Subject: Four-wheel camera rover for site inspections

Hello,

Our crews inspect plant rooms, tunnels and yards where we would rather not send a person first. We need a remote-controlled four-wheel rover with a pan-tilt camera and its own lights. We expect to build 12 a year.

It must pass an 800 mm door, turn round in a corridor 1.25 m wide, and stay within 950 mm long and 700 mm high for the van. Two people lift it, so 55 kg is the limit. It should clear 100 mm of rubble, drive at 0.8 m/s or more, and climb a 15° ramp. It must also stand still on that ramp with the power off or the radio link lost. One hour of mixed driving per charge is enough. The system voltage is 24 V, as on our other machines.

The camera is chosen: 12 V, body 74 x 74 x 118 mm, two 1/4-20 threads underneath, 18 mm apart. Allow for 0.5 kg. It must see all the way round, and from 25° down to 70° up.

These machines get dropped and driven into things. If it lands on its back, it should take 900 N on top. The front should take 500 N on one side, and the camera head a sideways knock of 100 N. It works in rain and mud, from -15 to 40 °C, but not under water.

We are a small robot builder with sheet-metal and machining work in house. There is no money for moulds or press tools, and two people do all the assembly. The build cost should stay under 6,000 dollars each, bought parts included.

Could you send us a design?

Regards,
Operations, inspection services

---

## What the corridor, the ramp and a fall ask for

I size the drives for 47 kg, the sum of the itemised masses. A rough overall estimate of 41 kg would put the torques for ramp and turning 13% too low.

- **Ramp:** 47 · 9.81 · sin 15° · 0.16 m / 4 = 4.8 N m at each wheel. Soft ground with 10% drag adds 1.8 N m.
- **Turning on the spot:** the tyres scrub sideways. With 115 N on each wheel and contact points 243 mm ahead of and 304 mm beside the centre, each wheel needs 0.8 · 115 · 243/389 · 0.16 = 9.2 N m. At a friction of 1.1 it needs 12.7 N m. This sizes the motors, not the ramp.
- **Weight on one wheel:** all of it, taken as 470 N, at one tyre. A drop gives more for a moment.
- **Knocks:** 900 N on top, 500 N at the front, 100 N on the head.

## Turning in 1.25 m, and getting torque to four wheels

| Choice | Option | Result |
|---|---|---|
| Steering | Steered front wheels | At 30° a 320 x 90 tyre reaches 119 mm inboard of its middle instead of 45. Even at 800 mm overall width that costs the body 35 mm a side, and the rover can't turn on the spot |
| | **Different speeds left and right** | No linkage; costs torque and tyre wear |
| Drive | One motor a side, chained to both wheels | Needs 18.4 N m continuous from one drive; one failure stops a whole side |
| | Motor in line with each axle | Motor, brake and shaft take 211 mm. At 800 mm width, about 53 mm a side is left for a coupling and two bearings |
| | **Four motors beside the axles, one chain each** | Bearings 74.5 mm apart; stock motors and sprockets |
| Body | Frame with bolted panels | Many seams to seal by hand |
| | **Welded sheet tub with one folded cover** | Two long joints to seal, at floor and cover; no tooling |
| Battery | Lithium pack | Saves several kilograms that the 55 kg limit doesn't require |
| | **Two 12 V, 12 Ah sealed lead blocks** | Cheaper; 7.2 kg |

There is no suspension. At about 1 m/s the soft tyres must do that work.

## Four drives in a 455 mm tub

Each 24 V planetary gearmotor gives 4.4 N m at 136 rpm. A 10:23 chain stage brings that to 9.7 N m after losses and 59 rpm, or 0.99 m/s on 320 mm tyres. Its driver channel is limited to 8 A, which gives a peak of 17 N m.

A motor with its brake is 171 mm long, so two on one line would almost touch in the middle and neither could be drawn out. I stagger them. Chains of 34 and 46 pitches put the motor axes 81 and 139 mm from the wheel axles, which leaves 6 mm between motor bodies. The motor plates have slots that tension the chains.

Each axle runs in two sealed 6004 bearings, one on the side wall and one on an inner wall. With 470 N at the tyre, the outer bearing carries 470 · 139 / 74.5 = 877 N. The 20 mm journal sees 470 · 64.5 = 30 N m, or 39 MPa. That is about an eighth of the steel's yield; what drop height this allows is still to be worked out.

| Axis | Needs | Has |
|---|---|---|
| Wheel, turning | 9.2 N m; 12.7 on grippy floor | 9.7 rated, 17 peak |
| Wheel, parked at 15° | 4.8 N m | 0.25 · 26 · 2.3 = 15 N m, spring brake |
| Pan | 0.15 N m (3 kg head, 20 mm off its axis, on 15°) | 1 rated, 2.8 stall |
| Tilt | 0.5 · 9.81 · 0.015 = 0.07 N m for the camera, about 0.1 with cradle and lamps | 0.3 rated, 0.9 stall |

## A head that turns without twisting its leads

A winch servo drives a hollow 72-tooth gear through a 24-tooth pinion. Its 4.5 turns give 1.5 turns of the head, and electronics limit this to 380°. A slip ring below the gear keeps the leads untwisted. They end in five small connectors in the neck, so each lead can be changed alone.

The turntable disc sits on a ball bearing of 182 mm outside diameter. A rubbing seal that size would load the servo, so a ring bonded into the deck rises 2.5 mm into a groove under the disc and touches nothing.

The camera hangs in a cradle between two hollow pivots in acetal bushes, which don't swell when wet. A servo low on one side tilts it through two 54-tooth gears. The lamps sit on the cradle and follow the lens.

## Hoop, bumper and rear controls

The hoop is a 96 x 6 mm strip with its top at 602 mm. Two angles on the side walls carry it. Taken as an arch on pinned feet, with an estimated thrust of 215 N, the crown sees 450 · 185 − 215 · 256 = 28 N m across each of its large holes, 49 mm from the middle. There 32.5 mm of width is left: 28,200 / 195 mm³ = 145 MPa, against a typical yield of 193 but a guaranteed one of only about 160. That is too close for an estimated thrust: the hoop must be calculated as a frame before release, and its holes made smaller if need be.

The bumper stands 36 mm ahead of the tyres. At peak torque the wheels push 4 · 17 / 0.16 = 425 N, below the 500 N asked. At the rear, a fin 34 mm deep reaches 7.5 mm further than the switch levers.

## What twelve a year allows

| Pieces | Material | Process and what it asks |
|---|---|---|
| Tub, cover, tray, yoke, cradle | 5052-H32, 3 mm | Laser and brake; tabs locate the parts for welding |
| Chain guards, deck ring | 5052-H32, 1 mm | Laser; folded or rolled |
| Motor and pan plates, fin; hoop | 5052-H32, 5 mm; 6 mm | Laser; hoop folded at 10 mm radius |
| Turntable | 5052-H32, 6 mm | Blank cut, then milled |
| Bumper bar | 6061-T6 | Sawn and drilled |
| Bearing housings, spacers, sprocket hubs, pivots, neck, collar | 6061-T6 | Turned |
| Axles | C45, blackened | Turned and milled |
| Gears | 6061-T6, brass, acetal | Turned and hobbed |
| Cheeks, battery frame | Acetal | Cut from sheet |
| Servo and lamp housings, gear guard | PA12 | Printed; a mould can't pay |
| Seals, gaskets | EPDM, foam | Cut from sheet |
| Control and lamp boards | FR4 | Etched and assembled |

Wheels are stock 13 inch tiller wheels with 32 mm hubs. Motors, chains, bearings, servos, drivers, radio and video server are also bought.

## Power, stopping and leads

Plus runs through a 40 A breaker and a 70 A relay to two drivers. Four channels at 8 A make 32 A. The brakes are fed from behind the relay, so they can't open unless the drivers have power. The stop button drops the relays, and springs close the brakes. Half a second after the link is lost, the controller must brake by the drivers, let the brakes close and then drop the relays.

Leads to the cover have service loops, so it can be stood aside still connected. Guards over the chain bays keep those loops off the chains.

## Building it and getting back in

1. Press nuts and studs into the loose sheets, weld the tub and seal its floor seam.
2. Push each axle through its sprocket. Add spacer, shim and inner bearing from the middle, then fit motors and chains.
3. Fit batteries, rear controls, straps, tray and chain guards.
4. Build the head on the cover at the bench.
5. Plug in the cover and lower it. The hoop's screws draw it onto its foam.
6. Fit bumper and wheels, then test driving, stopping and holding on a ramp.

Charging is through a rear socket, so the cover rarely comes off.

## Against the brief

| Target | Verdict |
|---|---|
| 800 mm door | Met: 722 mm over the hub nuts |
| 950 long, 700 high | Met: 848 over the bumper bolts, 602 |
| Turn in 1.25 m | Room met on paper: 1.08 m circle about its middle; drift to be tested. Torque on a grippy floor not shown |
| 55 kg | Met on the itemised sum, 47 kg; to be weighed |
| 100 mm clearance | Met: 115 mm under the floor |
| 0.8 m/s | Met: 0.99 m/s at rated motor speed |
| Climb and hold 15° | Met: 6.6 of 9.7 N m with drag; brakes 15 against 4.8 |
| Stop on lost link | To be tested with the firmware |
| One hour | To be tested. Estimate: 60% of 288 Wh at 130 W gives 1.3 h at 20 °C. At -15 °C lead gives about 60% of that, 0.8 h: a miss, which calls for larger blocks |
| 24 V | Met: two blocks in series |
| Camera, 0.5 kg | Met: two screws 18 mm apart, 12 V supply, about 0.1 of 0.3 N m with cradle and lamps |
| View | Movement met: 380° round, 30° down, 80° up. Clear view all round missed: the hoop and the antennas hide part of it |
| 900 N, 500 N, 100 N | To be proof-tested. At the lens, 100 N · 0.076 m = 7.6 N m turns the head against the pan drive's 2.8 stall; it needs a slip clutch, which isn't in the model yet |
| Rain, mud, -15 to 40 °C | To be tested. Camera and tilt servo stand outside the tub with no sealing rating given. A sealed servo must be specified; the buyer must confirm that the chosen camera is sealed, or it needs a housing |
| 6,000 dollars | Not costed; parts and hours must be added up first. Lead batteries, stock wheels and drives, folded sheet and printed housings serve it |

Weak spots:

- The spot turn uses 95% of rated torque, and a grippy floor needs 12.7 N m, above the rating. Whether motor and gearbox may give that for a whole turn must be settled with their maker before release.
- There are no wheel encoders, so the operator corrects the course.
- With no suspension, a wheel can lift on rough ground.
- The hoop crosses the camera's view to the sides, and the antennas cross it toward the rear corners. When the camera faces back, the crown blocks what lies more than about 50° up. Before release the buyer must agree that turning the rover on the spot to see the hidden parts is enough; if not, hoop and antennas must be redesigned to leave the view clear. That redesign isn't in the model yet, which still has both in the camera's view.
- Opening the tub means undoing 18 screws and lifting off the hoop.

design.py (build123d, millimetres) builds the pieces and their assembly, and ends with product, the parts list, where each made piece names the folder of its shop programs. Its other words: bodies: what moves as one, the first standing still; joins: how the copies of a body hold; joints: a tree, each at 0 in the pose drawn; couples: gears, screws, belts and cables; rolls: how it runs on the floor; cables: drawn only; order: each copy with the way it comes from, and how far; show: about six seconds of the product at work; along: threaded on before the wire is fixed; yearly: how many are made in a year; spec: the ratings, loads, sizes and flows of such a product; drives: what moves each axis; tools: tool points with their payload. Part 1 of 4:

FILE: design.py
"""Four-wheel skid-steer inspection rover with a pan-tilt camera. The front is toward -y."""

import math

from build123d import *


# ---- Sheet, holes and standard parts
SHEET, BEND_R = 3, 4
PLATE, THICK_PLATE, THICK_BEND_R = 5, 6, 10
TAB_PLAY = 0.2
EDGE_BREAK = 0.3  # brushed onto the open edges of pieces too long for the tumbler
RUN_OUT, RUN_OUT_R = 1, 5  # a slanted edge leaves its bend square, so the break runs on without a step
CLEAR = {3: 3.4, 4: 4.5, 5: 5.5, 6: 6.6}  # ISO 273 clearance holes
PITCH = {3: 0.5, 4: 0.7, 5: 0.8, 6: 1, 8: 1.25}
CLINCH = {3: (4.2, 6.3, 1.5), 4: (5.4, 7.9, 2), 5: (6.4, 8.7, 2), 6: (8.7, 11, 4)}  # shank, body, height
PAN_HEAD = {2.9: (5.5, 2.4), 3: (5.6, 2.4), 4: (8, 3.1), 5: (9.5, 3.7), 6: (12, 4.6), 6.35: (12, 3.4)}
CAP_HEAD = {3: (5.5, 2.5), 4: (7, 3), 5: (8.5, 4), 8: (13, 6)}  # diameter, key
HEX = {3: (5.5, 2, 2.4, 4), 4: (7, 2.8, 3.2, 5), 5: (8, 3.5, 4.7, 6.2), 6: (10, 4, 5.2, 7), 10: (16, 6.4, 8.4, 11.4)}  # flats, head, nut, locking nut
BUTTON_HEAD = (7.6, 2.2, 2.5)  # M4: diameter, height, key
FLANGE_NUT = (15, 10, 21.8, 1.5)  # M10, DIN 6923: flats, height, flange, its edge
WELD_BEADS = {"Floor weld": (56, 10), "Wall weld": (40, 9), "Mitre weld": (22, 7), "Lip weld": (16, 11), "Foot weld": (17, 6)}  # length, width
WELD_CROWN, WELD_LEG, WELD_RIM = 1.5, 7, 3
WASHER = {3: (3.2, 7, 0.5), 5: (5.3, 10, 1), 6: (6.4, 12, 1.6), 8: (8.4, 23, 4)}

# ---- Wheels
TYRE_R, TYRE_HALF, CROWN_R, BEAD_R, BEAD_HALF = 160, 45, 150, 83.5, 31.5
LUGS = 16
LUG_OUTLINE, LUG_DEPTH, LUG_FLANK = [(0, 1), (-10, -24), (-15.5, -47), (-22, -47), (-11, -8), (-6, 4)], 34, 6  # degrees round the tyre, mm across it
LUG_PHASE = {-1: 13, 1: 19}
RIM_R, RIM_HALF, WEB_HALF, RIM_WALL = 94, 37, 16, 1.5
RIBS, RIB_ANGLE = 3, 45
HUB_D, HUB_OUT, HUB_IN = 50, 56, 42
VALVE_ANGLE, VALVE_Z, VALVE_D = 200, -27, 7
AXLE_Y, AXLE_Z, TRACK_HALF = 243, TYRE_R, 304
HUB_BOLT, HUB_BOLT_HOLE, HUB_BOLT_X, HUB_BOLT_ANGLE = 10, 10.2, 350, {-1: 74, 1: 148}

# ---- Cover
COVER_HALF, COVER_END = 231, 293
DECK_Z, DECK_FRONT, DECK_REAR = 345, -71, 204
NOSE_Z, APRON_Z, APRON_TOP, SKIRT = 260, 232, 253, 29
MITRE_GAP = 0.8  # mitres and corners are welded shut; a bead is drawn only on the flat of each mitre
COVER_LINE = [(-COVER_END, APRON_Z), (-COVER_END, NOSE_Z), (DECK_FRONT, DECK_Z), (DECK_REAR, DECK_Z), (COVER_END, NOSE_Z), (COVER_END, APRON_Z)]
APRON_SCREWS = [(x, 243) for x in (-197, 0, 197)]
SKIRT_SCREWS = [(-101, 311), (250, 273)]
COVER_HOLE, COVER_PLAY, APRON_PLAY = 5, 0.5, 1  # the screws' holes are drilled after welding, with the cover on its own tub
GASKET_W, GASKET_H, GASKET_BITE, WALL_DROP = 4, 6, 1, 8  # soft closed-cell foam; the walls' top edges press it into the cover's corners, by a sixth
STOP_X = 165  # the stop button stands in the middle of the tail's slope
ANTENNA_X, ANTENNA_Y, ANTENNA_H, ANTENNA_HOLE, SMA = 174, 162, 255, 6.5, 6.35

# ---- Tub
FLOOR_Z = 115
FLOOR_TOP = FLOOR_Z + SHEET
TUB_HALF, TUB_END = COVER_HALF - SHEET - COVER_PLAY, COVER_END - SHEET - APRON_PLAY
ROOM_HALF, ROOM_END = TUB_HALF - SHEET, TUB_END - SHEET
END_WALL_TOP = {-1: 254.5, 1: 256.5}  # front and rear
SIDE_TABS, SIDE_TAB_L = (-115, 115), 56
END_TABS, END_TAB_L = (-180, 0, 180), 50
WELD_SLOT_Z, WELD_SLOT = 183, (56, 12)  # slot welds above the floor's tabs
TIE_HALF, TIE_WEB_HALF, TIE_TOP, TIE_WING_TOP, TIE_BOTTOM = 148, 60, 202, 193, 173
INNER_X, INNER_TOP = 177, 228  # inner walls
INNER_TABS, INNER_TAB_L, INNER_END_TAB_Z = (-60, 60), 36, 154
INNER_WINDOWS, INNER_WINDOW_D = (-34, 30, 94), 56
INNER_SCALLOPS, INNER_SCALLOP_Z = [(-214, 112), (0, 144), (214, 112)], 206  # y, length: room for a hand in the chain bay
DRAIN_D, DRAINS = 5, [(320, 540), (404, 540)]  # in each corner of the middle room and each end of a chain bay
REST_X, REST_HALF, REST_BOTTOM, REST_RELIEF = 200, 81, 312, 11  # the angles that carry cover and hoop
STRAP_Y, STRAP_W, STRAP_TOP, STRAP_SCREW_Z = (-100, 129), 40, 288, (242, 278)
LID_T, LID_BEND_R, LID_PLAY, LID_BOTTOM, LID_SCREW_X, LID_NOTCH = 1, 1.5, 1, 200, 190, (10, 3)  # the guards over the chain bays
PANEL_Z, PANEL_PLAY, PANEL_NECK_WALL = 180, 0.3, 2.5
PANEL = {"vent": (-85, 12), "switch": (-45, 12, 9, 29, 20), "breaker": (0, 12, 9, 50, 45), "control fuse": (45, 15, 8, 20, 36), "socket": (85, 16, 8.5, 19, 7.5)}  # x, thread, neck, width, depth
FIN_HALF, FIN_DEEP, FIN_Z, FIN_TABS, FIN_TAB_L = 125, 34, 150, (-70, 70), 30  # it stands out further than the switches above it
SWITCH_W, TERMINAL_L, STUD_D, VENT_FLATS, VENT_HEAD, VENT_L, VENT_NUT = 17.5, 8, 5, 17, 6, 10, 4
STOP_D, STOP_COLLAR, STOP_HEAD, STOP_RING, STOP_BLOCK, STOP_STEM, STOP_RISE, STOP_BARREL, STOP_DEEP = 22, (29.5, 11), (40, 19), (29, 6), (38, 9.7), 18, 39, 13, 47  # 22 mm stop button

# ---- Axles and chain drives
BEARING_BORE, BEARING_D, BEARING_W, BEARING_RING, BEARING_PRESS = 20, 42, 12, 27, 0.02  # 6004-2RS
HOUSING_D, HOUSING_FLANGE, HOUSING_BODY_D, HOUSING_L, HOUSING_PILOT, HOUSING_THROAT = 72, 6, 50, 18, 2.5, 36
HOUSING_PILOT_D, HOUSING_PCD, HOUSING_SCREWS, HOUSING_HOLE, HOUSING_FLOAT = 46, 61, 3, 5.8, 1  # the inner housing finds its place on the axle before it is tightened
AXLE_D, AXLE_SHOULDER_D, AXLE_SHOULDER_L, AXLE_THREAD, AXLE_THREAD_L, AXLE_DRILL_L = 32, 25, 5, 8, 18, 24
AXLE_SEAT_X = TUB_HALF + HOUSING_L
WAIST_D, WAIST_X, WAIST_ANGLE = 22, (274, 340), 25  # the wheel's hub bears on a land at each end
JOURNAL_D = BEARING_BORE - 0.01  # the inner rings slide on, and the end screw clamps them
AXLE_IN, AXLE_OUT = INNER_X - HOUSING_L + 1 - AXLE_SEAT_X, TRACK_HALF + HUB_OUT - 0.5 - AXLE_SEAT_X  # from the shoulder
KEY_W, KEY_L, KEY_DEPTH = 6, 20, 3.5  # DIN 6885 A
MOTOR_KEY_W, MOTOR_KEY_L, MOTOR_KEY_DEPTH = 4, 16, 2.5  # DIN 6885 A
CHAIN_PITCH, ROLLER_D, CHAIN_INSIDE, CHAIN_W, LINK_H = 9.525, 6.35, 5.72, 11, 8.2  # ISO 606 06B-1
SHORT, LONG = 1, -1  # side times end: the two motors of an axle are staggered, so that each can be drawn out past the other
LINKS = {SHORT: 34, LONG: 46}
AXLE_TEETH, MOTOR_TEETH, TOOTH_W = 23, 10, 5.3
MOTOR_SPROCKET_L, MOTOR_HUB_D, SET_SCREW, SET_SCREW_L, SET_SCREW_Z = 22, 20, 4, 4, 15  # stock 06B-1 sprocket, 10 teeth
CARRIER_L, CARRIER_D, CARRIER_FLANGE_D, CARRIER_FLANGE, CARRIER_PCD, CARRIER_LEAD = 28, 32, 52, 7, 44, 0.8  # the hub that carries the axle's plate sprocket
CARRIER_BORE, CARRIER_PLAY, CARRIER_KEYWAY = BEARING_BORE + 0.02, 0.04, (KEY_W + 0.05, BEARING_BORE / 2 + 2.8)  # keyway DIN 6885, D10
SPACER_D, SPACER_BORE, SPACER_EDGE = 26, 20.25, 0.3
SHIM = (20, 28, 0.5)  # DIN 988, chosen from 0.1 to 1 to suit the welded walls; it lies behind the inner bearing, which goes on last
SPACER_L = (TUB_HALF - INNER_X + 2 * (HOUSING_L - BEARING_W) - CARRIER_L - SHIM[2]) / 2
SPROCKET_X = INNER_X - HOUSING_L + BEARING_W + SHIM[2] + SPACER_L
CHAIN_X, KEY_X, MOTOR_KEY_X = SPROCKET_X + TOOTH_W / 2, SPROCKET_X + CARRIER_L / 2, SPROCKET_X + MOTOR_SPROCKET_L / 2
MOTOR_D, GEARBOX_L, CAN_L, MOTOR_SHAFT, MOTOR_SHAFT_L, MOTOR_BOSS, MOTOR_PCD = 52, 54, 92, 12, 40, 26, 40
BRAKE_D, BRAKE_L = 46, 25
MOTOR_OUTLET, BRAKE_OUTLET = (31, -132), (26, -162)  # where the leads leave: above the axis, behind the gearbox's face
MOTOR_X = INNER_X - PLATE
MOTOR_PLATE, MOTOR_PLATE_SCREWS, CHAIN_ADJUST, MOTOR_WINDOW = (82, 58), (62, 36), 6, 52
AXLE_PITCH_R, MOTOR_PITCH_R = (CHAIN_PITCH / 2 / math.sin(math.pi / n) for n in (AXLE_TEETH, MOTOR_TEETH))
CHAIN_SPARE = {hand: links - (AXLE_TEETH + MOTOR_TEETH) / 2 for hand, links in LINKS.items()}
CHAIN_CENTRES = {hand: CHAIN_PITCH / 4 * (spare + math.sqrt(spare ** 2 - 2 * ((AXLE_TEETH - MOTOR_TEETH) / math.pi) ** 2)) for hand, spare in CHAIN_SPARE.items()}
CHAIN_SLOPE = {hand: math.degrees(math.asin((AXLE_PITCH_R - MOTOR_PITCH_R) / centres)) for hand, centres in CHAIN_CENTRES.items()}
CHAIN_RUN = {hand: CHAIN_CENTRES[hand] * math.cos(math.radians(slope)) / CHAIN_PITCH for hand, slope in CHAIN_SLOPE.items()}  # in pitches

# ---- Batteries and electronics
BATTERY, BATTERY_X, BATTERY_TAGS = (151, 98, 95), 81, (-60, 30)  # 12 V 12 Ah block
BATTERY_TOP = FLOOR_TOP + BATTERY[2]
FRAME, FRAME_T, FRAME_RIM, BATTERY_PLAY = (336, 150), 6, 11, 1.6
FRAME_TOP = FLOOR_TOP + FRAME_T
CLAMP_X, CLAMP_W, CLAMP_INSIDE, CLAMP_FOOT, CLAMP_BOLT_Y, CLAMP_STUD, CLAMP_STUD_L = 95, 40, 50, 74, 65, 5, 20
PAD, PAD_SQUEEZED, PAD_L = 10, 7, 86
TRAY_HALF, TRAY_SCREW_X, TRAY_Z = 150, 135, INNER_TOP + SHEET
STANDOFF_D, STANDOFF_L, BOARD = 4.2, 10, 1.6
BOARD_Z, BOARD_INSET = TRAY_Z + STANDOFF_L, 4
DRIVER = (80, 65)
BOARDS = {"control": ((-82, 15), (124, 112)), "front driver": ((0, -80), DRIVER), "rear driver": ((0, 109), DRIVER), "radio": ((105, 55), (60, 100)), "video": ((105, -50), (60, 70))}  # centre, size
PLUG_PITCH = {"MKDS": 5.08, "XH": 2.5, "XA": 2.5, "PH": 2}  # screw terminal; JST XH for brakes and servos, latching XA in the stop circuit, PH for signals and light 12 V loads
CONTROL_PLUGS = {  # x, y, poles, series; only plugs with the same pin-out share both series and poles
    "supply": (-47, 49, 2, "MKDS"), "stop": (-28.75, 50, 3, "XA"), "rear right brake": (32, 50, 2, "XH"), "rear left brake": (44, 50, 2, "XH"),
    "rear driver": (54, 41, 3, "PH"), "link": (55, 32, 4, "PH"), "radio": (55, 23, 2, "PH"), "brake feed": (52.5, 14, 4, "XH"), "relay": (55, 5, 2, "XA"), "pan": (54, -4, 3, "XH"), "video": (55, -13, 2, "PH"),
    "front left brake": (55, -22, 2, "XH"), "front right brake": (55, -31, 2, "XH"), "front driver": (54, -40, 3, "PH"), "head": (36, -50, 9, "XH")}
RELAY_AT, RELAY, RELAY_TAB, TERMINAL_PITCH = (45, 20), 28, 22, 16
FUSE_AT, FUSE_HOLDER, FUSE_BLADE, FUSE_TAGS = (45, -25), (30, 12, 14), (11, 4, 9), 22
DIODE_AT, DIODE, DIODE_STUD_L = (25, 212), (28.5, 7.5), 18  # x, z on the rear wall; bridge block: width, height
TRAY_CLIP_AT, SERVICE_LOOP, SERVICE_Z, RISER_Y = (64, 98), (70, -140), 301, 162

# ---- Hoop
HOOP_HALF = COVER_HALF + THICK_PLATE
HOOP_TOP, HOOP_KNEE, HOOP_W = 602, 485, 96
HOOP_CROWN_HALF = HOOP_HALF - (HOOP_TOP - HOOP_KNEE)
HOOP_KNEE_Y, HOOP_CROWN_Y = -1, 47  # front edge
HOOP_SCREWS = [(-18, 325), (157, 325)]
HOOP_LEG = [(-34, 314, 11), (3, 314, 12), (22, 350, 3), (88, 350, 3), (137, 314, 14), (181, 314, 9), (98, 402, 6)]  # y, z, corner radius
LEG_OVAL, SLOPE_OVAL, CROWN_HOLE = (41, 417, 68, 102), (62, 90), (58, 99, 66)
HOOP_TAB_Y, HOOP_TAB_W, HOOP_TAB_X, HOOP_DECK_HOLE = (-12, 110), 28, 212, 8
REST_Y = sum(HOOP_TAB_Y) / 2

# ---- Bumper
BAR_Y, BAR_Z, BAR_H, BAR_T, BAR_HALF, BAR_BOLT_X = -427, 189, 25, 12, 327, 180
BRACKET_H, BRACKET_ROOT_X, BRACKET_NOSE_X, BRACKET_MIDDLE_X = 68, 204, (195, 166), 51
BRACKET_SCREWS = [(x, z) for x in (-217.5, 0, 217.5) for z in (168, 208)]
OUTER_LEG_HOLES, INNER_LEG_HOLES = [(31, 36), (81, 24)], [(64, 34), (113, 22)]  # from the wall's bend, diameter

# ---- Pan stage
PAN_Y, PAN_ANGLE, PAN_RANGE = 60, 3, 190
DISC_D, DISC_Z = 192, DECK_Z + 1
DISC_SPIGOT, DISC_GROOVE, DISC_GROOVE_DEPTH = 1, (188, 182), 3.5  # the spigot centres it in the bearing; the groove roofs the deck ring
DECK_RING_D, DECK_RING_T, DECK_RING_H, DECK_RING_RISE = 186, 1, 12, 3.5  # an upstand round the deck's hole that touches nothing that turns
DISC_PCD, DISC_SCREWS, DISC_SCREW_ANGLE = 175, 6, 45
RING_OUTER, RING_INNER, RING_H, RING_PCD = (182, 163), (162.6, 138), 14, 150  # turntable bearing
HANGERS, HANGER_L, HANGER_D = (230, 170), 12, 8
PAN_PLATE_TOP = DECK_Z - SHEET - HANGER_L
PAN_PLATE_Z, PAN_PLATE_D, PAN_ARM_W, PAN_WINDOW_D, PAN_WINDOW_PCD = PAN_PLATE_TOP - PLATE, 168, 24, 36, 96
SLIP_D, SLIP_L, SLIP_FLANGE_D, SLIP_FLANGE, SLIP_PCD, SLIP_ROTOR_D, SLIP_ROTOR_L = 22, 26, 44.5, 2.4, 35, 7.8, 8.7  # capsule slip ring
SLIP_BUSH, SLIP_BUSH_SQUEEZE = 4, 0.4
PAN_CLIP_Y, SAG_Z = -64, 289  # the cables' clip under the plate, and their bow under the slip ring
MODULE, BACKLASH, PAN_TEETH, PAN_PINION_TEETH, TILT_TEETH = 1, 0.08, 72, 24, 54
PAN_CENTRES, TILT_CENTRES = MODULE * (PAN_TEETH + PAN_PINION_TEETH) / 2, MODULE * TILT_TEETH
PAN_GEAR_W, PAN_GEAR_HUB_D, PAN_GEAR_H, PAN_GEAR_PILOT_L, PAN_GEAR_PCD, PAN_GEAR_RECESS = 7, 66, 10.5, 9, 56, (46, 2.5)
PAN_GEAR_Z = DISC_Z - DISC_SPIGOT - PAN_GEAR_H
PILOT_D, PILOT_PLAY, CABLE_BORE, STACK_PCD = 36, 0.04, 24, 48
NECK_D, NECK_H, NECK_PILOT_L, NECK_RECESS = 90, 23, 2.5, 4
NECK_BORE, NECK_THROAT, NECK_LEDGE = 32, 28, 15  # the head's connectors stand in it
COLLAR_D, COLLAR_H, COLLAR_WASHER_D, COLLAR_SINK, COLLAR_SINK_D = 66, 13, 68, 7.5, 8
COLLAR_WASHER_BORE = 33
SEAL_SEAT, SEAL_T, SEAL_LAYERS, SEAL_SQUEEZE, SEAL_GRIP, SEAL_SLIT, SEAL_LEAD = 34, 3, 3, 1, 0.1, 0.2, 0.6  # slit rubber discs in the collar
LAMP_WIRE, ROTOR_WIRE, LANE_R, LANE_PAIR = 1.6, 0.8, 9.5, 3.2
NECK_LANES = {"tilt": (13, 3, 2.5), "camera": (96, 4, 4), "video": (173, 2, 4), "left lamp": (238, 2, LAMP_WIRE), "right lamp": (302, 2, LAMP_WIRE)}  # angle, poles and diameter of each lead in the neck
POLE_PITCH, INLINE_PLUG, INLINE_SOCKET, INLINE_MATED, INLINE_Z = 2, (1, 4, 9), (3, 5.4, 12), 17, 359  # width beyond the poles, thickness, length
HOLDER_SQUEEZE, HOLDER_Z = 0.4, DISC_Z + PLATE + NECK_LEDGE
SERVO, SERVO_UP, SERVO_AXIS, SERVO_EARS, SERVO_EAR_T, SERVO_HOLES = (40.4, 20, 36.7), 10, 10.1, 54.5, 2.5, (49.5, 10)  # standard servo case
SERVO_MID = SERVO_AXIS - SERVO[0] / 2
SERVO_HOLE, SERVO_PLAY = 4.4, 1.4  # each servo slides on its screws to set the backlash
SERVO_BOSS, SPLINE_TOP, SPLINE_D, SPLINE_ROOT, SPLINE_TEETH, SPLINE_PLAY = 11.6, 15.4, 5.9, 5.3, 25, 0.1  # 25-tooth servo spline
PINION_W, PINION_SEAT, ACCESS_D, ACCESS_PCD = 7, 3.3, 7, 31

# ---- Yoke and camera
YOKE_Z = DISC_Z + PLATE + NECK_H
YOKE_TOP = YOKE_Z + SHEET
YOKE_HALF, YOKE_END, LIP_HALF, LIP_H, LIP_RELIEF = 88, 70, 62.5, 17, 3
WEB_X, UPRIGHT_TOP, TAPER_Z, TAPER_X, WINDOW_HALF, WINDOW_TOP, PIVOT_SLOT = 66, 497, 425, 77, 45, 443, 30
TILT_Z, TILT_ANGLE, TILT_DOWN, TILT_UP = 481, 4, 30, 80
CHEEK, CHEEK_HALF, CHEEK_BOTTOM, CHEEK_TOP, CHEEK_CORNER = 6, 63, 458, 513, (14, 17)
CHEEK_SCREWS = [(-54, 475), (-54, 490), (54, 490), (43, 476)]  # the last also holds a cable clip
BUSH_BORE, BUSH_D, BUSH_FLANGE_D, BUSH_FLANGE, BUSH_PRESS = 18, 20, 26, 1, 0.08  # acetal, which doesn't swell in the wet
PIVOT_PLAY = 0.15  # leaves 0.12 in the pressed bush at 20 C, and 0.06 at -20 C
PIVOT_D, PIVOT_BORE, PIVOT_FLANGE_D, PIVOT_FLANGE, PIVOT_SHOULDER_D, PIVOT_PCD, PIVOT_END = BUSH_BORE - PIVOT_PLAY, 13, 40, 5, 24, 32, 87
PIN_D, PIN_X = 3, 77.5
TILT_GEAR_X, TILT_GEAR_BORE, TILT_GEAR_HUB_D, TILT_GEAR_HUB_L, TILT_GEAR_W = 72.5, 17.9, 30, 10, 6
CRADLE_HALF, CRADLE_FOOT, CRADLE_FRONT, CRADLE_REAR, CRADLE_TOP, CRADLE_CHIN = 53, 20, -65, 23, 22, -9
DRIVE_SEAT, CABLE_SEAT = (WEB_X - BUSH_FLANGE - play - CRADLE_HALF for play in (0.2, 1.5))  # only the drive side locates the cradle
GUARD_W, GUARD_H, GUARD_WALL, GUARD_RELIEF, GUARD_EAR, GUARD_EAR_T = 62, 20, 1.5, 9, 10, 2.4
CAMERA_W, CAMERA_CORNER, CAMERA_FRONT, CAMERA_REAR, CAMERA_RISE = 74, 12, -73, 45, 6
CAMERA_FACE, CAMERA_BACK, LENS_RING_D, LENS_BARREL_D, LENS_D = 2, 8, 62, 55, 40
CAMERA_SCREW, CAMERA_SCREWS, CAMERA_SOCKETS = 6.35, (-9, 9), [(-4, -4), (-4, 8)]  # 1/4-20 UNC
SOCKET_L, PLUG_D, PLUG_L, PLUG_REACH = 3, 10, 11, 16  # right-angle plugs
CAMERA_BOTTOM = CAMERA_RISE - CAMERA_W / 2
LAMP_X, LAMP_FRONT, LAMP, LAMP_BOARD, LAMP_SINK = 46, -76, (17.6, 52), (14, 47), 2.5
LEDS, LED_PITCH, LAMP_PADS, LAMP_LUG, LAMP_SCREW_Y, LAMP_SCREWS = 6, 6.4, (4.2, 20.5), (8, 17, 28), -56, (-8, 8)
BOX_X, BOX_Y, BOX_TOP, BOX_WALL, BOX_FACE, BOX_FOOT = (39, 70), (-34, 44), 440, 2.5, 7, 16
BOX_SCREWS, BOX_LEAD_HOLE, BOX_NOTCH_D, TAPPING_HOLE = [(52, -42), (52, 52)], (-20, 408), 7, 2.3
CLIP_D, CLIP_T, CLIP_W, CLIP_REACH, CLIP_AT = 10, 1.2, 10, 13, (-67, 8)
LAMP_CLIP_D, LAMP_CLIP_REACH, LAMP_CLIP_AT, LAMP_STUD_L = 3, 9.5, (16, -21), 12  # under the cradle

SIDES = (-1, 1)
LOW = (Align.CENTER, Align.CENTER, Align.MIN)
HIGH = (Align.CENTER, Align.CENTER, Align.MAX)


# ---- Shared sketches

def heading(a, b):
    return (Vector(b) - Vector(a)).normalized()


def right_of(way):
    return Vector(way.Y, -way.X)


def polar(r, angle):
    return Vector(r, 0).rotate(Axis.Z, angle)


def inset(line, depth):
    """The inner corners of a line that runs depth to the right of the given one."""
    normals = [right_of(heading(a, b)) for a, b in zip(line, line[1:])]
    return [Vector(p) + (m + n) * (depth / (1 + m.dot(n))) for p, m, n in zip(line[1:], normals, normals[1:])]


def flats(line, thick=SHEET, radius=BEND_R):
    """Start and end of each flat of a folded strip whose metal lies to the right of its mould line."""
    ways = [heading(a, b) for a, b in zip(line, line[1:])]
    backs = [0, *((radius + thick * (u.cross(v).Z < 0)) * math.tan(math.radians(u.get_angle(v)) / 2) for u, v in zip(ways, ways[1:])), 0]
    return [(Vector(a) + w * p, Vector(b) - w * q) for a, b, w, p, q in zip(line, line[1:], ways, backs, backs[1:])]


def bend_section(before, after, thick=SHEET):
    """The section of the bend between two flats."""
    way = heading(*before)
    a, b = before[1], after[0]
    c, d = a + right_of(way) * thick, b + right_of(heading(*after)) * thick
    with BuildSketch() as section:
        with BuildLine():
            TangentArc(a, b, tangent=way)
            Line(b, d)
            TangentArc(c, d, tangent=way)
            Line(c, a)
        make_face()
    return section.sketch


def fold_section(line, thick=SHEET, radius=BEND_R):
    """The section of a folded strip of sheet."""
    runs = flats(line, thick, radius)
    bends = [bend_section(a, b, thick) for a, b in zip(runs, runs[1:])]
    with BuildSketch() as section:
        for a, b in runs:
            across = right_of(heading(a, b)) * thick
            Polygon(a, a + across, b + across, b, align=None)
        add(bends)
    return section.sketch


def outline(corners):
    """A polygon whose corners (u, v, radius) are rounded where a radius is given."""
    with BuildSketch() as shape:
        with BuildLine():
            Polyline(*[tuple(c)[:2] for c in corners], close=True)
        make_face()
        for c in corners:
            if isinstance(c, tuple) and len(c) == 3:
                fillet(shape.vertices().sort_by_distance((c[0], c[1], 0))[0], c[2])
    return shape.sketch


def turned(corners):
    """Half the section (radius, z) of a round piece, standing in the XZ plane."""
    return Plane.XZ * outline(corners)


def gear_section(teeth):
    """Involute spur teeth, 20 degrees; a tooth points along +x."""
    pitch_r, pressure = MODULE * teeth / 2, math.radians(20)
    base, root, tip = pitch_r * math.cos(pressure), pitch_r - 1.25 * MODULE, pitch_r + MODULE
    involute = lambda a: math.tan(a) - a
    half = lambda r: math.degrees((math.pi * MODULE / 2 - BACKLASH) / (2 * pitch_r) + involute(pressure) - involute(math.acos(min(1, base / r))))
    start = max(base, root)
    with BuildSketch() as section:
        with BuildLine():
            for k in range(teeth):
                at = k * 360 / teeth
                for side in SIDES:
                    ThreePointArc(*[polar(r, at + side * half(r)) for r in (start, (start + tip) / 2, tip)])
                    if root < start:
                        Line(polar(root, at + side * half(root)), polar(start, at + side * half(start)))
                ThreePointArc(*[polar(tip, at + side * half(tip)) for side in (-1, 0, 1)])
                Line(polar(root, at + half(root)), polar(root, at + 360 / teeth - half(root)))
        make_face()
    return section.sketch


def spline_corners(play=0):
    return [tuple(polar(((SPLINE_D, SPLINE_ROOT)[k % 2] + play) / 2, k * 180 / SPLINE_TEETH))[:2] for k in range(2 * SPLINE_TEETH)]


def grid(size, centre=(0, 0)):
    return [(centre[0] + i * size[0] / 2, centre[1] + j * size[1] / 2) for i in SIDES for j in SIDES]


def ring_of(pcd, count, start=0, centre=(0, 0)):
    return [tuple(Vector(centre) + polar(pcd / 2, start + k * 360 / count))[:2] for k in range(count)]


def holes(d, places):
    """Cuts round holes in the sketch that is being drawn."""
    with Locations(*places):
        Circle(d / 2, mode=Mode.SUBTRACT)


def break_edges(edges, size):
    """With a size of 0 the piece stays as it is cut."""
    if size:
        chamfer(edges, size)


def outline_edges(plate):
    """The outline of a flat piece, on both faces."""
    faces = plate.faces().sort_by(Axis.Z)
    return faces[0].outer_wire().edges() + faces[-1].outer_wire().edges()


def strip_edges(strip, thick):
    """The outline and the windows of a folded strip, on both faces; screw holes are left out."""
    faces = strip.faces().filter_by(lambda face: 2 * face.area > thick * sum(e.length for e in face.edges()))  # wider than a cut side
    edges = [e for face in faces for e in face.edges() if not (e.is_closed and e.length < math.pi * CLEAR[6] + 1)]
    return [e for e in edges if edges.count(e) == 1]


def board_holes(name, on_tray=True):
    centre, size = BOARDS[name]
    return grid([s - 2 * BOARD_INSET for s in size], centre if on_tray else (0, 0))


def motor_y(side, end):
    return end * (AXLE_Y - CHAIN_CENTRES[side * end])


def housing_holes(y):
    return ring_of(HOUSING_PCD, HOUSING_SCREWS, 90, (y, AXLE_Z))


def motor_plate_holes(y):
    return grid(MOTOR_PLATE_SCREWS, (y, AXLE_Z))


def lane_place(lead):
    """Where a lead passes the neck; x points outward."""
    return Rot(0, 0, NECK_LANES[lead][0]) * Pos(LANE_R, 0, 0)


def lane_wires(lead):
    """A lamp's two wires pass the seal side by side."""
    return [side * LANE_PAIR / 2 for side in SIDES] if "lamp" in lead else [0]


def inline_size(half, poles):
    beyond, thickness, length = half
    return thickness, poles * POLE_PITCH + beyond, length


def stop_place():
    top, bottom = Vector(STOP_X, DECK_REAR, DECK_Z), Vector(STOP_X, COVER_END, NOSE_Z)
    return Plane((top + bottom) / 2, x_dir=(1, 0, 0), z_dir=Vector(1, 0, 0).cross(bottom - top)).location


CLAMP_BOLTS = grid((2 * CLAMP_X, 2 * CLAMP_BOLT_Y))
TRAY_SCREWS = [(side * TRAY_SCREW_X, y) for y in STRAP_Y for side in SIDES]
RELAY_SCREW, FUSE_SCREW = ((x - RELAY_TAB, y) for x, y in (RELAY_AT, FUSE_AT))
LID_SCREWS = [(side * LID_SCREW_X, y) for y in STRAP_Y for side in SIDES]
LAMP_STUDS = [(side * LAMP_CLIP_AT[0], LAMP_CLIP_AT[1] + LAMP_CLIP_REACH) for side in SIDES]
HOOP_TAB_SCREWS = [(side * HOOP_TAB_X, y) for side in SIDES for y in HOOP_TAB_Y]
ANTENNAS = [(side * ANTENNA_X, ANTENNA_Y) for side in SIDES]
PAN_SERVO_SCREWS = grid(SERVO_HOLES[::-1], (PAN_CENTRES, SERVO_MID))
TILT_SERVO_Z = TILT_Z - TILT_CENTRES
TILT_SERVO_SCREWS = grid(SERVO_HOLES, (-SERVO_MID, TILT_SERVO_Z))
RING_SCREWS, GEAR_SCREWS, STACK_SCREWS = ring_of(RING_PCD, 4, 45), ring_of(PAN_GEAR_PCD, 4), ring_of(STACK_PCD, 4, 45)
SLIP_SCREWS, CARRIER_SCREWS = ring_of(SLIP_PCD, 3), ring_of(CARRIER_PCD, 4, 45)
REST_NUTS, REST_RELIEFS = [(HOOP_TAB_X, y - REST_Y) for y in HOOP_TAB_Y], [(end * (HOOP_SCREWS[0][0] - REST_Y), HOOP_SCREWS[0][1]) for end in SIDES]
PIVOT_SCREWS = ring_of(PIVOT_PCD, 3, 90)
GUARD_SCREWS, ACCESS_HOLES = CHEEK_SCREWS[1:3], ring_of(ACCESS_PCD, 4)
CLIP_SCREW, TRAY_CLIP_SCREW, PAN_CLIP_SCREW = (CLIP_AT[0] - CLIP_REACH, CLIP_AT[1]), (TRAY_CLIP_AT[0] - CLIP_REACH, TRAY_CLIP_AT[1]), (CLIP_REACH, PAN_CLIP_Y)


# ---- Tub

def make_floor(edge=EDGE_BREAK):
    with BuildPart() as floor:
        with BuildSketch():
            Rectangle(2 * ROOM_HALF, 2 * ROOM_END)
            with Locations(*[(0, y) for y in SIDE_TABS]):
                Rectangle(2 * TUB_HALF, SIDE_TAB_L)
            with Locations(*[(x, 0) for x in END_TABS]):
                Rectangle(END_TAB_L, 2 * TUB_END)
            with Locations(*[(side * (INNER_X + SHEET / 2), y) for side in SIDES for y in INNER_TABS]):
                Rectangle(SHEET + TAB_PLAY, INNER_TAB_L + TAB_PLAY, mode=Mode.SUBTRACT)
            holes(DRAIN_D, [place for size in DRAINS for place in grid(size)])
        extrude(amount=SHEET)
        break_edges(floor.faces().sort_by(Axis.Z)[0].edges(), edge)
        with Locations(*CLAMP_BOLTS):  # clinch studs, whose holes stay sharp
            Hole(CLAMP_STUD / 2)
    return floor.part


def side_edge(depth):
    """The cover's line from end to end of the tub, so far below its top."""
    a, b, c, d = inset(COVER_LINE, depth)
    return [b + (a - b) * ((-TUB_END - b.X) / (a.X - b.X)), b, c, c + (d - c) * ((TUB_END - c.X) / (d.X - c.X))]


def make_side_wall(edge=EDGE_BREAK):
    """Drawn flat: x runs along the rover, y is the height above the ground."""
    blank = outline([(TUB_END, FLOOR_Z), (-TUB_END, FLOOR_Z), *side_edge(WALL_DROP)])
    with BuildPart() as wall:
        with BuildSketch():
            add(blank)
            with Locations(*[(y, FLOOR_Z) for y in SIDE_TABS]):
                Rectangle(SIDE_TAB_L + TAB_PLAY, 2 * SHEET, mode=Mode.SUBTRACT)
            with Locations(*[(y, WELD_SLOT_Z) for y in SIDE_TABS]):
                SlotOverall(*WELD_SLOT, mode=Mode.SUBTRACT)
            for end in SIDES:  # axle bearings
                holes(HOUSING_PILOT_D + TAB_PLAY, [(end * AXLE_Y, AXLE_Z)])
                holes(CLINCH[5][0], housing_holes(end * AXLE_Y))
            holes(CLINCH[4][0], SKIRT_SCREWS + HOOP_SCREWS)
            holes(CLEAR[3], [(y, z) for y in STRAP_Y for z in STRAP_SCREW_Z])
        extrude(amount=SHEET)
        break_edges(outline_edges(wall), edge)
    return wall.part


def end_wall_section(end):
    with BuildSketch() as section:
        with Locations((0, (FLOOR_Z + END_WALL_TOP[end]) / 2)):
            Rectangle(2 * ROOM_HALF, END_WALL_TOP[end] - FLOOR_Z)
        with Locations(*[(x, FLOOR_Z) for x in END_TABS]):
            Rectangle(END_TAB_L + TAB_PLAY, 2 * SHEET, mode=Mode.SUBTRACT)
        with Locations(*[(side * (INNER_X + SHEET / 2), INNER_END_TAB_Z) for side in SIDES]):
            Rectangle(SHEET + TAB_PLAY, INNER_TAB_L + TAB_PLAY, mode=Mode.SUBTRACT)
        holes(CLINCH[4][0], APRON_SCREWS)
    return section.sketch


def make_front_wall(edge=EDGE_BREAK):
    blank = end_wall_section(-1)
    with BuildPart() as wall:
        with BuildSketch():
            add(blank)
            holes(CLINCH[4][0], BRACKET_SCREWS)
        extrude(amount=SHEET)
        break_edges(outline_edges(wall), edge)
    return wall.part


def make_rear_wall(edge=EDGE_BREAK):
    blank = end_wall_section(1)
    with BuildPart() as wall:
        with BuildSketch():
            add(blank)
            for x, d, *_ in PANEL.values():
                holes(d + PANEL_PLAY, [(x, PANEL_Z)])
            holes(4, [DIODE_AT])  # clinch stud M4
            with Locations(*[(x, FIN_Z + PLATE / 2) for x in FIN_TABS]):
                Rectangle(FIN_TAB_L + TAB_PLAY, PLATE + TAB_PLAY, mode=Mode.SUBTRACT)
        extrude(amount=SHEET)
        break_edges(outline_edges(wall), edge)
    return wall.part


def make_switch_guard():
    """A fin under the switches, which meets a post or a wall before they do; y = 0 is the rear wall."""
    blank = outline([(-FIN_HALF, 0), (FIN_HALF, 0), (FIN_HALF - FIN_DEEP / 2, FIN_DEEP, 10), (FIN_DEEP / 2 - FIN_HALF, FIN_DEEP, 10)])
    with BuildPart() as guard:
        with BuildSketch():
            add(blank)
            with Locations(*[(x, 0) for x in FIN_TABS]):
                Rectangle(FIN_TAB_L, 2 * SHEET)
        extrude(amount=PLATE)
    return guard.part


def make_inner_wall():
    """Drawn as the left one; the right one is turned end for end."""
    with BuildPart() as wall:
        with BuildSketch():
            with Locations((0, (FLOOR_TOP + INNER_TOP) / 2)):
                Rectangle(2 * ROOM_END, INNER_TOP - FLOOR_TOP)
            with Locations((0, INNER_END_TAB_Z)):
                Rectangle(2 * TUB_END, INNER_TAB_L)
            with Locations(*[(y, FLOOR_TOP) for y in INNER_TABS]):
                Rectangle(INNER_TAB_L, 2 * SHEET)
            holes(INNER_WINDOW_D, [(y, AXLE_Z) for y in INNER_WINDOWS])
            for y, length in INNER_SCALLOPS:
                with Locations((y, INNER_TOP)):
                    RectangleRounded(length, 2 * (INNER_TOP - INNER_SCALLOP_Z), 12, mode=Mode.SUBTRACT)
            for end in SIDES:
                holes(HOUSING_PILOT_D + HOUSING_FLOAT, [(end * AXLE_Y, AXLE_Z)])
                holes(CLINCH[5][0], housing_holes(end * AXLE_Y) + motor_plate_holes(motor_y(1, end)))
                with Locations((motor_y(1, end), AXLE_Z)):
                    SlotCenterToCenter(CHAIN_ADJUST, MOTOR_WINDOW, mode=Mode.SUBTRACT)
        extrude(amount=SHEET)
    return wall.part


def make_bay_tie():
    """An angle across the middle of the chain bay, clear of the chains; the side wall is slot-welded to its flange's wings."""
    section = fold_section([(INNER_X + SHEET, TIE_TOP), (ROOM_HALF, TIE_TOP), (ROOM_HALF, TIE_BOTTOM)])
    with BuildPart() as tie:
        extrude(Plane.XZ * section, amount=TIE_WEB_HALF, both=True)
        with Locations((ROOM_HALF - SHEET / 2, 0, TIE_BOTTOM)):
            Box(SHEET, 2 * TIE_HALF, TIE_WING_TOP - TIE_BOTTOM, align=LOW)
    return tie.part


def make_cover_rest():
    """The deck lies on it, and the hoop's tab screws draw the cover down onto it."""
    top = DECK_Z - SHEET
    section = fold_section([(REST_X, top), (ROOM_HALF, top), (ROOM_HALF, REST_BOTTOM)])
    with BuildPart() as rest:
        extrude(Plane.XZ * section, amount=REST_HALF, both=True)
        with Locations(*[(x, y, top) for x, y in REST_NUTS]):
            Hole(CLINCH[6][0] / 2, SHEET)
        with Locations(*[Location((ROOM_HALF, y, z), (0, 90, 0)) for y, z in REST_RELIEFS]):  # room for a clinch nut of the side wall
            Hole(REST_RELIEF / 2, SHEET)
    return rest.part


def make_cross_strap():
    section = fold_section([(ROOM_HALF, STRAP_TOP), (ROOM_HALF, INNER_TOP), (-ROOM_HALF, INNER_TOP), (-ROOM_HALF, STRAP_TOP)])
    with BuildPart() as strap:
        extrude(Plane.XZ * section, amount=STRAP_W / 2, both=True)
        with Locations(*[Location((0, 0, z), (0, 90, 0)) for z in STRAP_SCREW_Z]):
            Hole(CLINCH[3][0] / 2)
        with Locations(*[(side * x, 0, TRAY_Z) for side in SIDES for x in (TRAY_SCREW_X, LID_SCREW_X)]):
            Hole(CLINCH[4][0] / 2)
    return strap.part


def chain_guard(side):
    """An angle that lies on the straps: it roofs the whole chain bay, and its flange shuts the inner wall's scallops. Side 1 is the rover's left."""
    top, inner, outer, end = TRAY_Z + LID_T, INNER_X - LID_PLAY - LID_T, ROOM_HALF - LID_PLAY, ROOM_END - LID_PLAY
    section = fold_section([(inner, LID_BOTTOM), (inner, top), (outer, top)], LID_T, LID_BEND_R)
    with BuildPart() as guard:
        extrude(Plane.XZ * section, amount=end, both=True)
        with BuildSketch(Plane.XY.offset(top)):
            for y in STRAP_Y:  # room for the straps and their upturned ends
                for x, depth in ((inner, LID_BEND_R + 2 * LID_T), (outer, SHEET + BEND_R)):
                    with Locations((x, y)):
                        RectangleRounded(2 * depth, STRAP_W + 2 * LID_PLAY, 0.5)
                with Locations((LID_SCREW_X, y)):
                    Circle(CLEAR[5] / 2)
            with Locations(*[(APRON_SCREWS[-1][0], way * end) for way in SIDES]):  # it passes a clinch nut of each end wall
                RectangleRounded(*LID_NOTCH, 0.5)
        extrude(amount=LID_BOTTOM - top, mode=Mode.SUBTRACT)
        if side < 0:
            mirror(about=Plane.YZ, mode=Mode.REPLACE)
    return guard.part


def make_left_chain_guard():
    return chain_guard(1)


def make_right_chain_guard():
    return chain_guard(-1)


def make_tray():
    with BuildPart() as tray:
        with BuildSketch():
            with Locations((0, sum(STRAP_Y) / 2)):
                RectangleRounded(2 * TRAY_HALF, STRAP_Y[1] - STRAP_Y[0] + STRAP_W, 8)
            holes(CLEAR[4], TRAY_SCREWS)
            holes(CLINCH[4][0], [RELAY_SCREW, FUSE_SCREW, TRAY_CLIP_SCREW])
            for name, (centre, size) in BOARDS.items():
                holes(STANDOFF_D, board_holes(name))
                with Locations(centre):  # lets air reach the board's underside
                    RectangleRounded(size[0] - 26, size[1] - 26, 8, mode=Mode.SUBTRACT)
        extrude(amount=SHEET)
    return tray.part


def make_battery_clamp():
    top = BATTERY_TOP + PAD_SQUEEZED
    half = [(CLAMP_FOOT, FRAME_TOP), (CLAMP_INSIDE, FRAME_TOP), (CLAMP_INSIDE, top)]
    section = fold_section(half + [(-y, z) for y, z in half[::-1]])
    with BuildPart() as clamp:
        extrude(Plane.YZ * section, amount=CLAMP_W / 2, both=True)
        with Locations(*[(0, end * CLAMP_BOLT_Y, FRAME_TOP + SHEET) for end in SIDES]):
            Hole(CLEAR[5] / 2, SHEET)
    return clamp.part


def make_battery_pad():
    with BuildPart() as pad:
        with BuildSketch():
            RectangleRounded(CLAMP_W, PAD_L, 2)
        extrude(amount=PAD)
    return pad.part


def make_battery_frame():
    with BuildPart() as frame:
        with BuildSketch():
            RectangleRounded(FRAME[0], BATTERY[1] + 2 * FRAME_RIM, 6)
            with GridLocations(2 * CLAMP_X, 0, 2, 1):  # ears under the clamps' feet
                RectangleRounded(CLAMP_W, FRAME[1], 4)
            with GridLocations(2 * BATTERY_X, 0, 2, 1):
                RectangleRounded(BATTERY[0] + BATTERY_PLAY, BATTERY[1] + BATTERY_PLAY, 3, mode=Mode.SUBTRACT)
            holes(CLEAR[6], CLAMP_BOLTS)
        extrude(amount=FRAME_T)
    return frame.part


# ---- Cover, hoop and bumper

def make_cover(edge=EDGE_BREAK):
    fold = SHEET + BEND_R
    section = fold_section(COVER_LINE)
    tops, hems = inset(COVER_LINE, fold), inset(COVER_LINE, SKIRT)
    skirts = []
    for k in range(3):  # nose, deck and tail each carry a skirt, mitred to the next
        way = heading(tops[k], tops[k + 1])
        gap = way * MITRE_GAP
        ends = [[tops[k] + gap, hems[k] + gap], [tops[k + 1] - gap, hems[k + 1] - gap]]
        if k != 1:
            at, end = (0, -1) if k == 0 else (1, 1)
            y, hem = end * (COVER_END - SHEET), hems[k + at]
            ends[at][1:] = [Vector(y, tops[k + at].Y - 5), Vector(y, APRON_Z), hem + way * ((APRON_Z - hem.Y) / way.Y)]
        skirts.append((ends[0][0], ends[1][0], outline(ends[0] + ends[1][::-1])))
    with BuildPart() as cover:
        extrude(Plane.YZ * section, amount=COVER_HALF - fold, both=True)
        for a, b, skirt in skirts:
            with BuildPart() as bend:
                with BuildSketch(Plane((COVER_HALF - fold, b.X, b.Y), x_dir=(1, 0, 0), z_dir=(0, a.X - b.X, a.Y - b.Y))):
                    Circle(fold)
                    Circle(BEND_R, mode=Mode.SUBTRACT)
                    Rectangle(fold, fold, align=Align.MIN, mode=Mode.INTERSECT)
                extrude(amount=(b - a).length)
                break_edges(bend.edges().filter_by(GeomType.CIRCLE).group_by(SortBy.RADIUS)[-1], edge)
            extrude(Plane.YZ.offset(COVER_HALF - SHEET) * skirt, amount=SHEET, dir=(1, 0, 0))
        with Locations(*[(0, end * (COVER_END - SHEET / 2), APRON_Z) for end in SIDES]):  # the aprons reach out to the skirts
            Box(2 * (COVER_HALF - SHEET - MITRE_GAP), SHEET, APRON_TOP - APRON_Z, align=LOW)
        mirror(about=Plane.YZ)
        with BuildSketch(Plane.XY.offset(DECK_Z)):
            for d, places in ((DECK_RING_D + TAB_PLAY, [(0, PAN_Y)]), (CLEAR[3], grid(HANGERS, (0, PAN_Y))), (ANTENNA_HOLE, ANTENNAS), (HOOP_DECK_HOLE, HOOP_TAB_SCREWS)):
                with Locations(*places):
                    Circle(d / 2)
        extrude(amount=-SHEET, mode=Mode.SUBTRACT)
        for plane, places, reach in ((Plane.YZ, SKIRT_SCREWS + HOOP_SCREWS, COVER_HALF), (Plane.XZ, APRON_SCREWS, COVER_END)):
            with BuildSketch(plane):
                with Locations(*places):
                    Circle(COVER_HOLE / 2)
            extrude(amount=reach, both=True, mode=Mode.SUBTRACT)
        with Locations(stop_place()):
            Hole((STOP_D + PANEL_PLAY) / 2, SHEET)
        rims = cover.faces().filter_by(GeomType.PLANE).filter_by(lambda face: face.normal_at().Z < -0.5 and SHEET * SKIRT < face.area < 2 * SHEET * COVER_HALF)  # the lower edges of skirts and aprons
        break_edges([e for rim in rims for e in rim.edges() if e.length > SKIRT], edge)
    return cover.part


def make_side_gasket():
    edge = WALL_DROP + GASKET_BITE
    band = outline(side_edge(edge - GASKET_H) + side_edge(edge)[::-1])
    with BuildPart() as gasket:
        extrude(band, amount=GASKET_W, dir=(0, 0, 1))
    return gasket.part


def make_end_gasket():
    with BuildPart() as gasket:
        Box(2 * (COVER_HALF - SHEET - GASKET_W), GASKET_H, GASKET_W, align=(Align.CENTER, Align.MIN, Align.MIN))
    return gasket.part


def make_deck_ring():
    with BuildPart() as ring:
        Cylinder(DECK_RING_D / 2, DECK_RING_H, align=LOW)
        Hole(DECK_RING_D / 2 - DECK_RING_T)
    return ring.part

def make_hoop(edge=EDGE_BREAK):
    crown, slope, leg = flats([(0, HOOP_TOP), (HOOP_CROWN_HALF, HOOP_TOP), (HOOP_HALF, HOOP_KNEE), (HOOP_HALF, DECK_Z)], THICK_PLATE, THICK_BEND_R)
    bends = [(bend_section(crown, slope, THICK_PLATE), HOOP_CROWN_Y), (bend_section(slope, leg, THICK_PLATE), HOOP_KNEE_Y)]
    rear = HOOP_KNEE_Y + HOOP_W
    leg_blank = outline([(rear, leg[0].Y - RUN_OUT, RUN_OUT_R), (rear, leg[0].Y), (HOOP_KNEE_Y, leg[0].Y), (HOOP_KNEE_Y, leg[0].Y - RUN_OUT, RUN_OUT_R), *HOOP_LEG])
    run = (slope[1] - slope[0]).length
    sweep_line = [(HOOP_KNEE_Y, 0), (HOOP_KNEE_Y, RUN_OUT, RUN_OUT_R), (HOOP_CROWN_Y, run - RUN_OUT, RUN_OUT_R), (HOOP_CROWN_Y, run)]
    slope_blank = outline([(y + HOOP_W, *rest) for y, *rest in sweep_line] + sweep_line[::-1])
    with BuildPart() as hoop:
        with BuildSketch(Plane.YZ.offset(COVER_HALF)):
            add(leg_blank)
            with Locations(LEG_OVAL[:2]):
                Ellipse(LEG_OVAL[2] / 2, LEG_OVAL[3] / 2, mode=Mode.SUBTRACT)
            holes(COVER_HOLE, HOOP_SCREWS)
        extrude(amount=THICK_PLATE, dir=(1, 0, 0))
        with BuildSketch(Plane((slope[1].X, 0, slope[1].Y), x_dir=(0, 1, 0), z_dir=(1, 0, 1))):  # the slope sweeps back from knee to crown
            add(slope_blank)
            with Locations(((HOOP_KNEE_Y + HOOP_CROWN_Y + HOOP_W) / 2, run / 2)):
                Ellipse(SLOPE_OVAL[0] / 2, SLOPE_OVAL[1] / 2, rotation=-math.degrees(math.atan2(HOOP_CROWN_Y - HOOP_KNEE_Y, run)), mode=Mode.SUBTRACT)
        extrude(amount=-THICK_PLATE)
        with BuildSketch(Plane.XY.offset(HOOP_TOP)):
            with Locations((0, HOOP_CROWN_Y)):
                Rectangle(crown[1].X, HOOP_W, align=Align.MIN)
            holes(CROWN_HOLE[2], [CROWN_HOLE[:2]])
        extrude(amount=-THICK_PLATE)
        for section, front in bends:
            extrude(Plane.XZ.offset(-front) * section, amount=HOOP_W, dir=(0, 1, 0))
        mirror(about=Plane.YZ)
        break_edges(strip_edges(hoop, THICK_PLATE), edge)
    return hoop.part


def make_hoop_tab():
    with BuildPart() as tab:
        with BuildSketch():
            Circle(HOOP_TAB_W / 2)
            Rectangle(COVER_HALF - HOOP_TAB_X, HOOP_TAB_W, align=(Align.MIN, Align.CENTER))
            Circle(CLEAR[6] / 2, mode=Mode.SUBTRACT)
        extrude(amount=THICK_PLATE)
    return tab.part


def make_bumper_bracket(edge=EDGE_BREAK):
    """One strip folded to a W; z = 0 is its middle line."""
    wall, nose = -TUB_END, BAR_Y + SHEET
    runs = flats([(0, wall), (BRACKET_MIDDLE_X, wall), (BRACKET_NOSE_X[1], nose), (BRACKET_NOSE_X[0], nose), (BRACKET_ROOT_X, wall), (TUB_HALF, wall)])
    heights = [BRACKET_H, BRACKET_H, BAR_H, BAR_H, BRACKET_H, BRACKET_H]
    bends = [bend_section(a, b) for a, b in zip(runs, runs[1:])]
    with BuildPart() as bracket:
        for k, (a, b) in enumerate(runs):
            way, length, first, last = heading(a, b), (b - a).length, heights[k] / 2, heights[k + 1] / 2
            taper = [(RUN_OUT, first, RUN_OUT_R), (length - RUN_OUT, last, RUN_OUT_R)] if first != last else []
            top = [(0, first), *taper, (length, last)]
            blank = outline([(u, -v, *radius) for u, v, *radius in top] + top[::-1])
            with BuildSketch(Plane(a, x_dir=way, z_dir=right_of(way))):
                add(blank)
                for along, d in {1: INNER_LEG_HOLES, 3: [(length - s, d) for s, d in OUTER_LEG_HOLES]}.get(k, []):
                    holes(d, [(along, 0)])
            extrude(amount=SHEET)
        for section, height in zip(bends, heights[1:]):
            extrude(section, amount=height / 2, both=True)
        mirror(about=Plane.YZ)
        with Locations(*[Location((x, wall - SHEET, z - BAR_Z), (90, 0, 0)) for x, z in BRACKET_SCREWS]):
            Hole(CLEAR[4] / 2, SHEET)
        with Locations(*[Location((side * BAR_BOLT_X, BAR_Y, 0), (90, 0, 0)) for side in SIDES]):
            Hole(CLEAR[6] / 2, SHEET)
        break_edges(strip_edges(bracket, SHEET), edge)
    return bracket.part


def make_bumper_bar():
    with BuildPart() as bar:
        with BuildSketch():
            Polygon((BAR_HALF, 0), (-BAR_HALF, 0), (BAR_T - BAR_HALF, -BAR_T), (BAR_HALF - BAR_T, -BAR_T), align=None)
        extrude(amount=BAR_H / 2, both=True)
        chamfer(bar.edges(), EDGE_BREAK)
        with Locations(*[Location((side * BAR_BOLT_X, 0, 0), (90, 0, 0)) for side in SIDES]):
            Hole(CLEAR[6] / 2)
    return bar.part


# ---- The weld beads that show, without their ripples

def make_weld_bead(name):
    with BuildPart() as bead:
        with BuildSketch():
            SlotOverall(*WELD_BEADS[name])
        extrude(amount=WELD_CROWN)
        fillet(bead.edges().group_by(Axis.Z)[-1], 0.9 * WELD_CROWN)
    return bead.part


def make_slot_weld():
    """Runs round the slot, from the tie behind it up over the wall's face."""
    with BuildPart() as bead:
        with BuildSketch():
            SlotOverall(*[size + 2 * WELD_RIM for size in WELD_SLOT])
            SlotOverall(*[size - WELD_RIM for size in WELD_SLOT], mode=Mode.SUBTRACT)
        extrude(amount=WELD_CROWN)
        fillet(bead.edges().group_by(Axis.Z)[-1], 0.9 * WELD_CROWN)
        with BuildSketch():
            SlotOverall(*WELD_SLOT)
            SlotOverall(*[size - WELD_RIM for size in WELD_SLOT], mode=Mode.SUBTRACT)
        extrude(amount=-SHEET)
    return bead.part


def make_tab_weld():
    """A full fillet along y, between the tab (z = 0) and the hoop's leg (x = 0)."""
    with BuildPart() as bead:
        Cylinder(WELD_LEG, HOOP_TAB_W, rotation=(90, 0, 0))
        fillet(bead.edges().filter_by(GeomType.CIRCLE), WELD_LEG / 2)
        Box(WELD_LEG, HOOP_TAB_W, WELD_LEG, align=(Align.MAX, Align.CENTER, Align.MIN), mode=Mode.INTERSECT)
    return bead.part


# ---- Axles and drives

def axle_waist():
    """Diameter and z of each corner of the relief inside the wheel's hub."""
    ramp, (near, far) = (AXLE_D - WAIST_D) / 2 / math.tan(math.radians(WAIST_ANGLE)), [x - AXLE_SEAT_X for x in WAIST_X]
    return [(AXLE_D, near), (WAIST_D, near + ramp), (WAIST_D, far - ramp), (AXLE_D, far)]


def make_axle():
    """z = 0 is the shoulder that bears on the outer bearing; the wheel is at +z."""
    seat, shoulder, body = JOURNAL_D / 2, AXLE_SHOULDER_D / 2, AXLE_D / 2
    waist = [(d / 2, z) for d, z in axle_waist()]
    section = turned([(0, AXLE_IN), (seat - 1, AXLE_IN), (seat, AXLE_IN + 1), (seat, 0), (shoulder, 0), (shoulder, AXLE_SHOULDER_L), (body - 1, AXLE_SHOULDER_L), (body, AXLE_SHOULDER_L + 1), *waist, (body, AXLE_OUT - 1), (body - 1, AXLE_OUT), (0, AXLE_OUT)])
    core = (AXLE_THREAD - PITCH[AXLE_THREAD]) / 2
    tapped = turned([(0, AXLE_IN), (AXLE_THREAD / 2, AXLE_IN), (AXLE_THREAD / 2, AXLE_IN + AXLE_THREAD_L), (core, AXLE_IN + AXLE_THREAD_L), (core, AXLE_IN + AXLE_DRILL_L), (0, AXLE_IN + AXLE_DRILL_L + core * math.tan(math.radians(31)))])
    with BuildPart() as axle:
        revolve(section, Axis.Z)
        revolve(tapped, Axis.Z, mode=Mode.SUBTRACT)  # for the end screw
        with BuildSketch(Plane.YZ.offset(BEARING_BORE / 2 - KEY_DEPTH)):  # DIN 6885 keyway
            with Locations((0, KEY_X - AXLE_SEAT_X)):
                SlotOverall(KEY_L, KEY_W, rotation=90)
        extrude(amount=KEY_W, mode=Mode.SUBTRACT)
        with Locations(Location((0, 0, HUB_BOLT_X - AXLE_SEAT_X), (0, 90, 0))):
            Hole(HUB_BOLT_HOLE / 2)
    return axle.part


def make_bearing_housing():
    pilot, body, flange, seat, throat = HOUSING_PILOT_D / 2, HOUSING_BODY_D / 2, HOUSING_D / 2, (BEARING_D - BEARING_PRESS) / 2, HOUSING_THROAT / 2
    section = turned([(throat, -HOUSING_PILOT), (pilot - 0.5, -HOUSING_PILOT), (pilot, 0.5 - HOUSING_PILOT), (pilot, 0), (flange, 0), (flange, HOUSING_FLANGE - 0.5), (flange - 0.5, HOUSING_FLANGE), (body, HOUSING_FLANGE), (body, HOUSING_L - 0.5), (body - 0.5, HOUSING_L), (seat + 0.5, HOUSING_L), (seat, HOUSING_L - 0.5), (seat, HOUSING_L - BEARING_W), (throat, HOUSING_L - BEARING_W)])
    with BuildPart() as housing:
        revolve(section, Axis.Z)  # the seat takes a 6004 bearing, N7
        with PolarLocations(HOUSING_PCD / 2, HOUSING_SCREWS):
            Hole(HOUSING_HOLE / 2)
    return housing.part


def make_axle_spacer():
    with BuildPart() as spacer:
        Cylinder(SPACER_D / 2, SPACER_L, align=LOW)
        Hole(SPACER_BORE / 2)
        chamfer(spacer.edges().filter_by(GeomType.CIRCLE), SPACER_EDGE)
    return spacer.part


def make_sprocket_hub():
    """The plate sprocket is centred on the spigot at z = 0 and screwed to the flange."""
    bore, spigot, boss, flange, back = CARRIER_BORE / 2, (CARRIER_D - CARRIER_PLAY) / 2, CARRIER_D / 2, CARRIER_FLANGE_D / 2, TOOTH_W + CARRIER_FLANGE
    section = turned([(bore + CARRIER_LEAD, 0), (spigot - 0.5, 0), (spigot, 0.5), (spigot, TOOTH_W), (flange, TOOTH_W), (flange, back), (boss, back), (boss, CARRIER_L - 0.5), (boss - 0.5, CARRIER_L), (bore + CARRIER_LEAD, CARRIER_L), (bore, CARRIER_L - CARRIER_LEAD), (bore, CARRIER_LEAD)])
    with BuildPart() as hub:
        revolve(section, Axis.Z)
        Box(CARRIER_KEYWAY[1], CARRIER_KEYWAY[0], CARRIER_L, align=(Align.MIN, Align.CENTER, Align.MIN), mode=Mode.SUBTRACT)
        with Locations(*CARRIER_SCREWS):
            Hole(4 / 2)  # tapped M4
    return hub.part


def make_motor_plate():
    with BuildPart() as plate:
        with BuildSketch():
            RectangleRounded(*MOTOR_PLATE, 6)
            Circle((MOTOR_BOSS + TAB_PLAY) / 2, mode=Mode.SUBTRACT)
            with Locations(*grid(MOTOR_PLATE_SCREWS)):  # slots set the chain's tension
                SlotCenterToCenter(CHAIN_ADJUST, CLEAR[5], mode=Mode.SUBTRACT)
            holes(CLEAR[5], ring_of(MOTOR_PCD, 4, 45))
        extrude(amount=PLATE)
    return plate.part
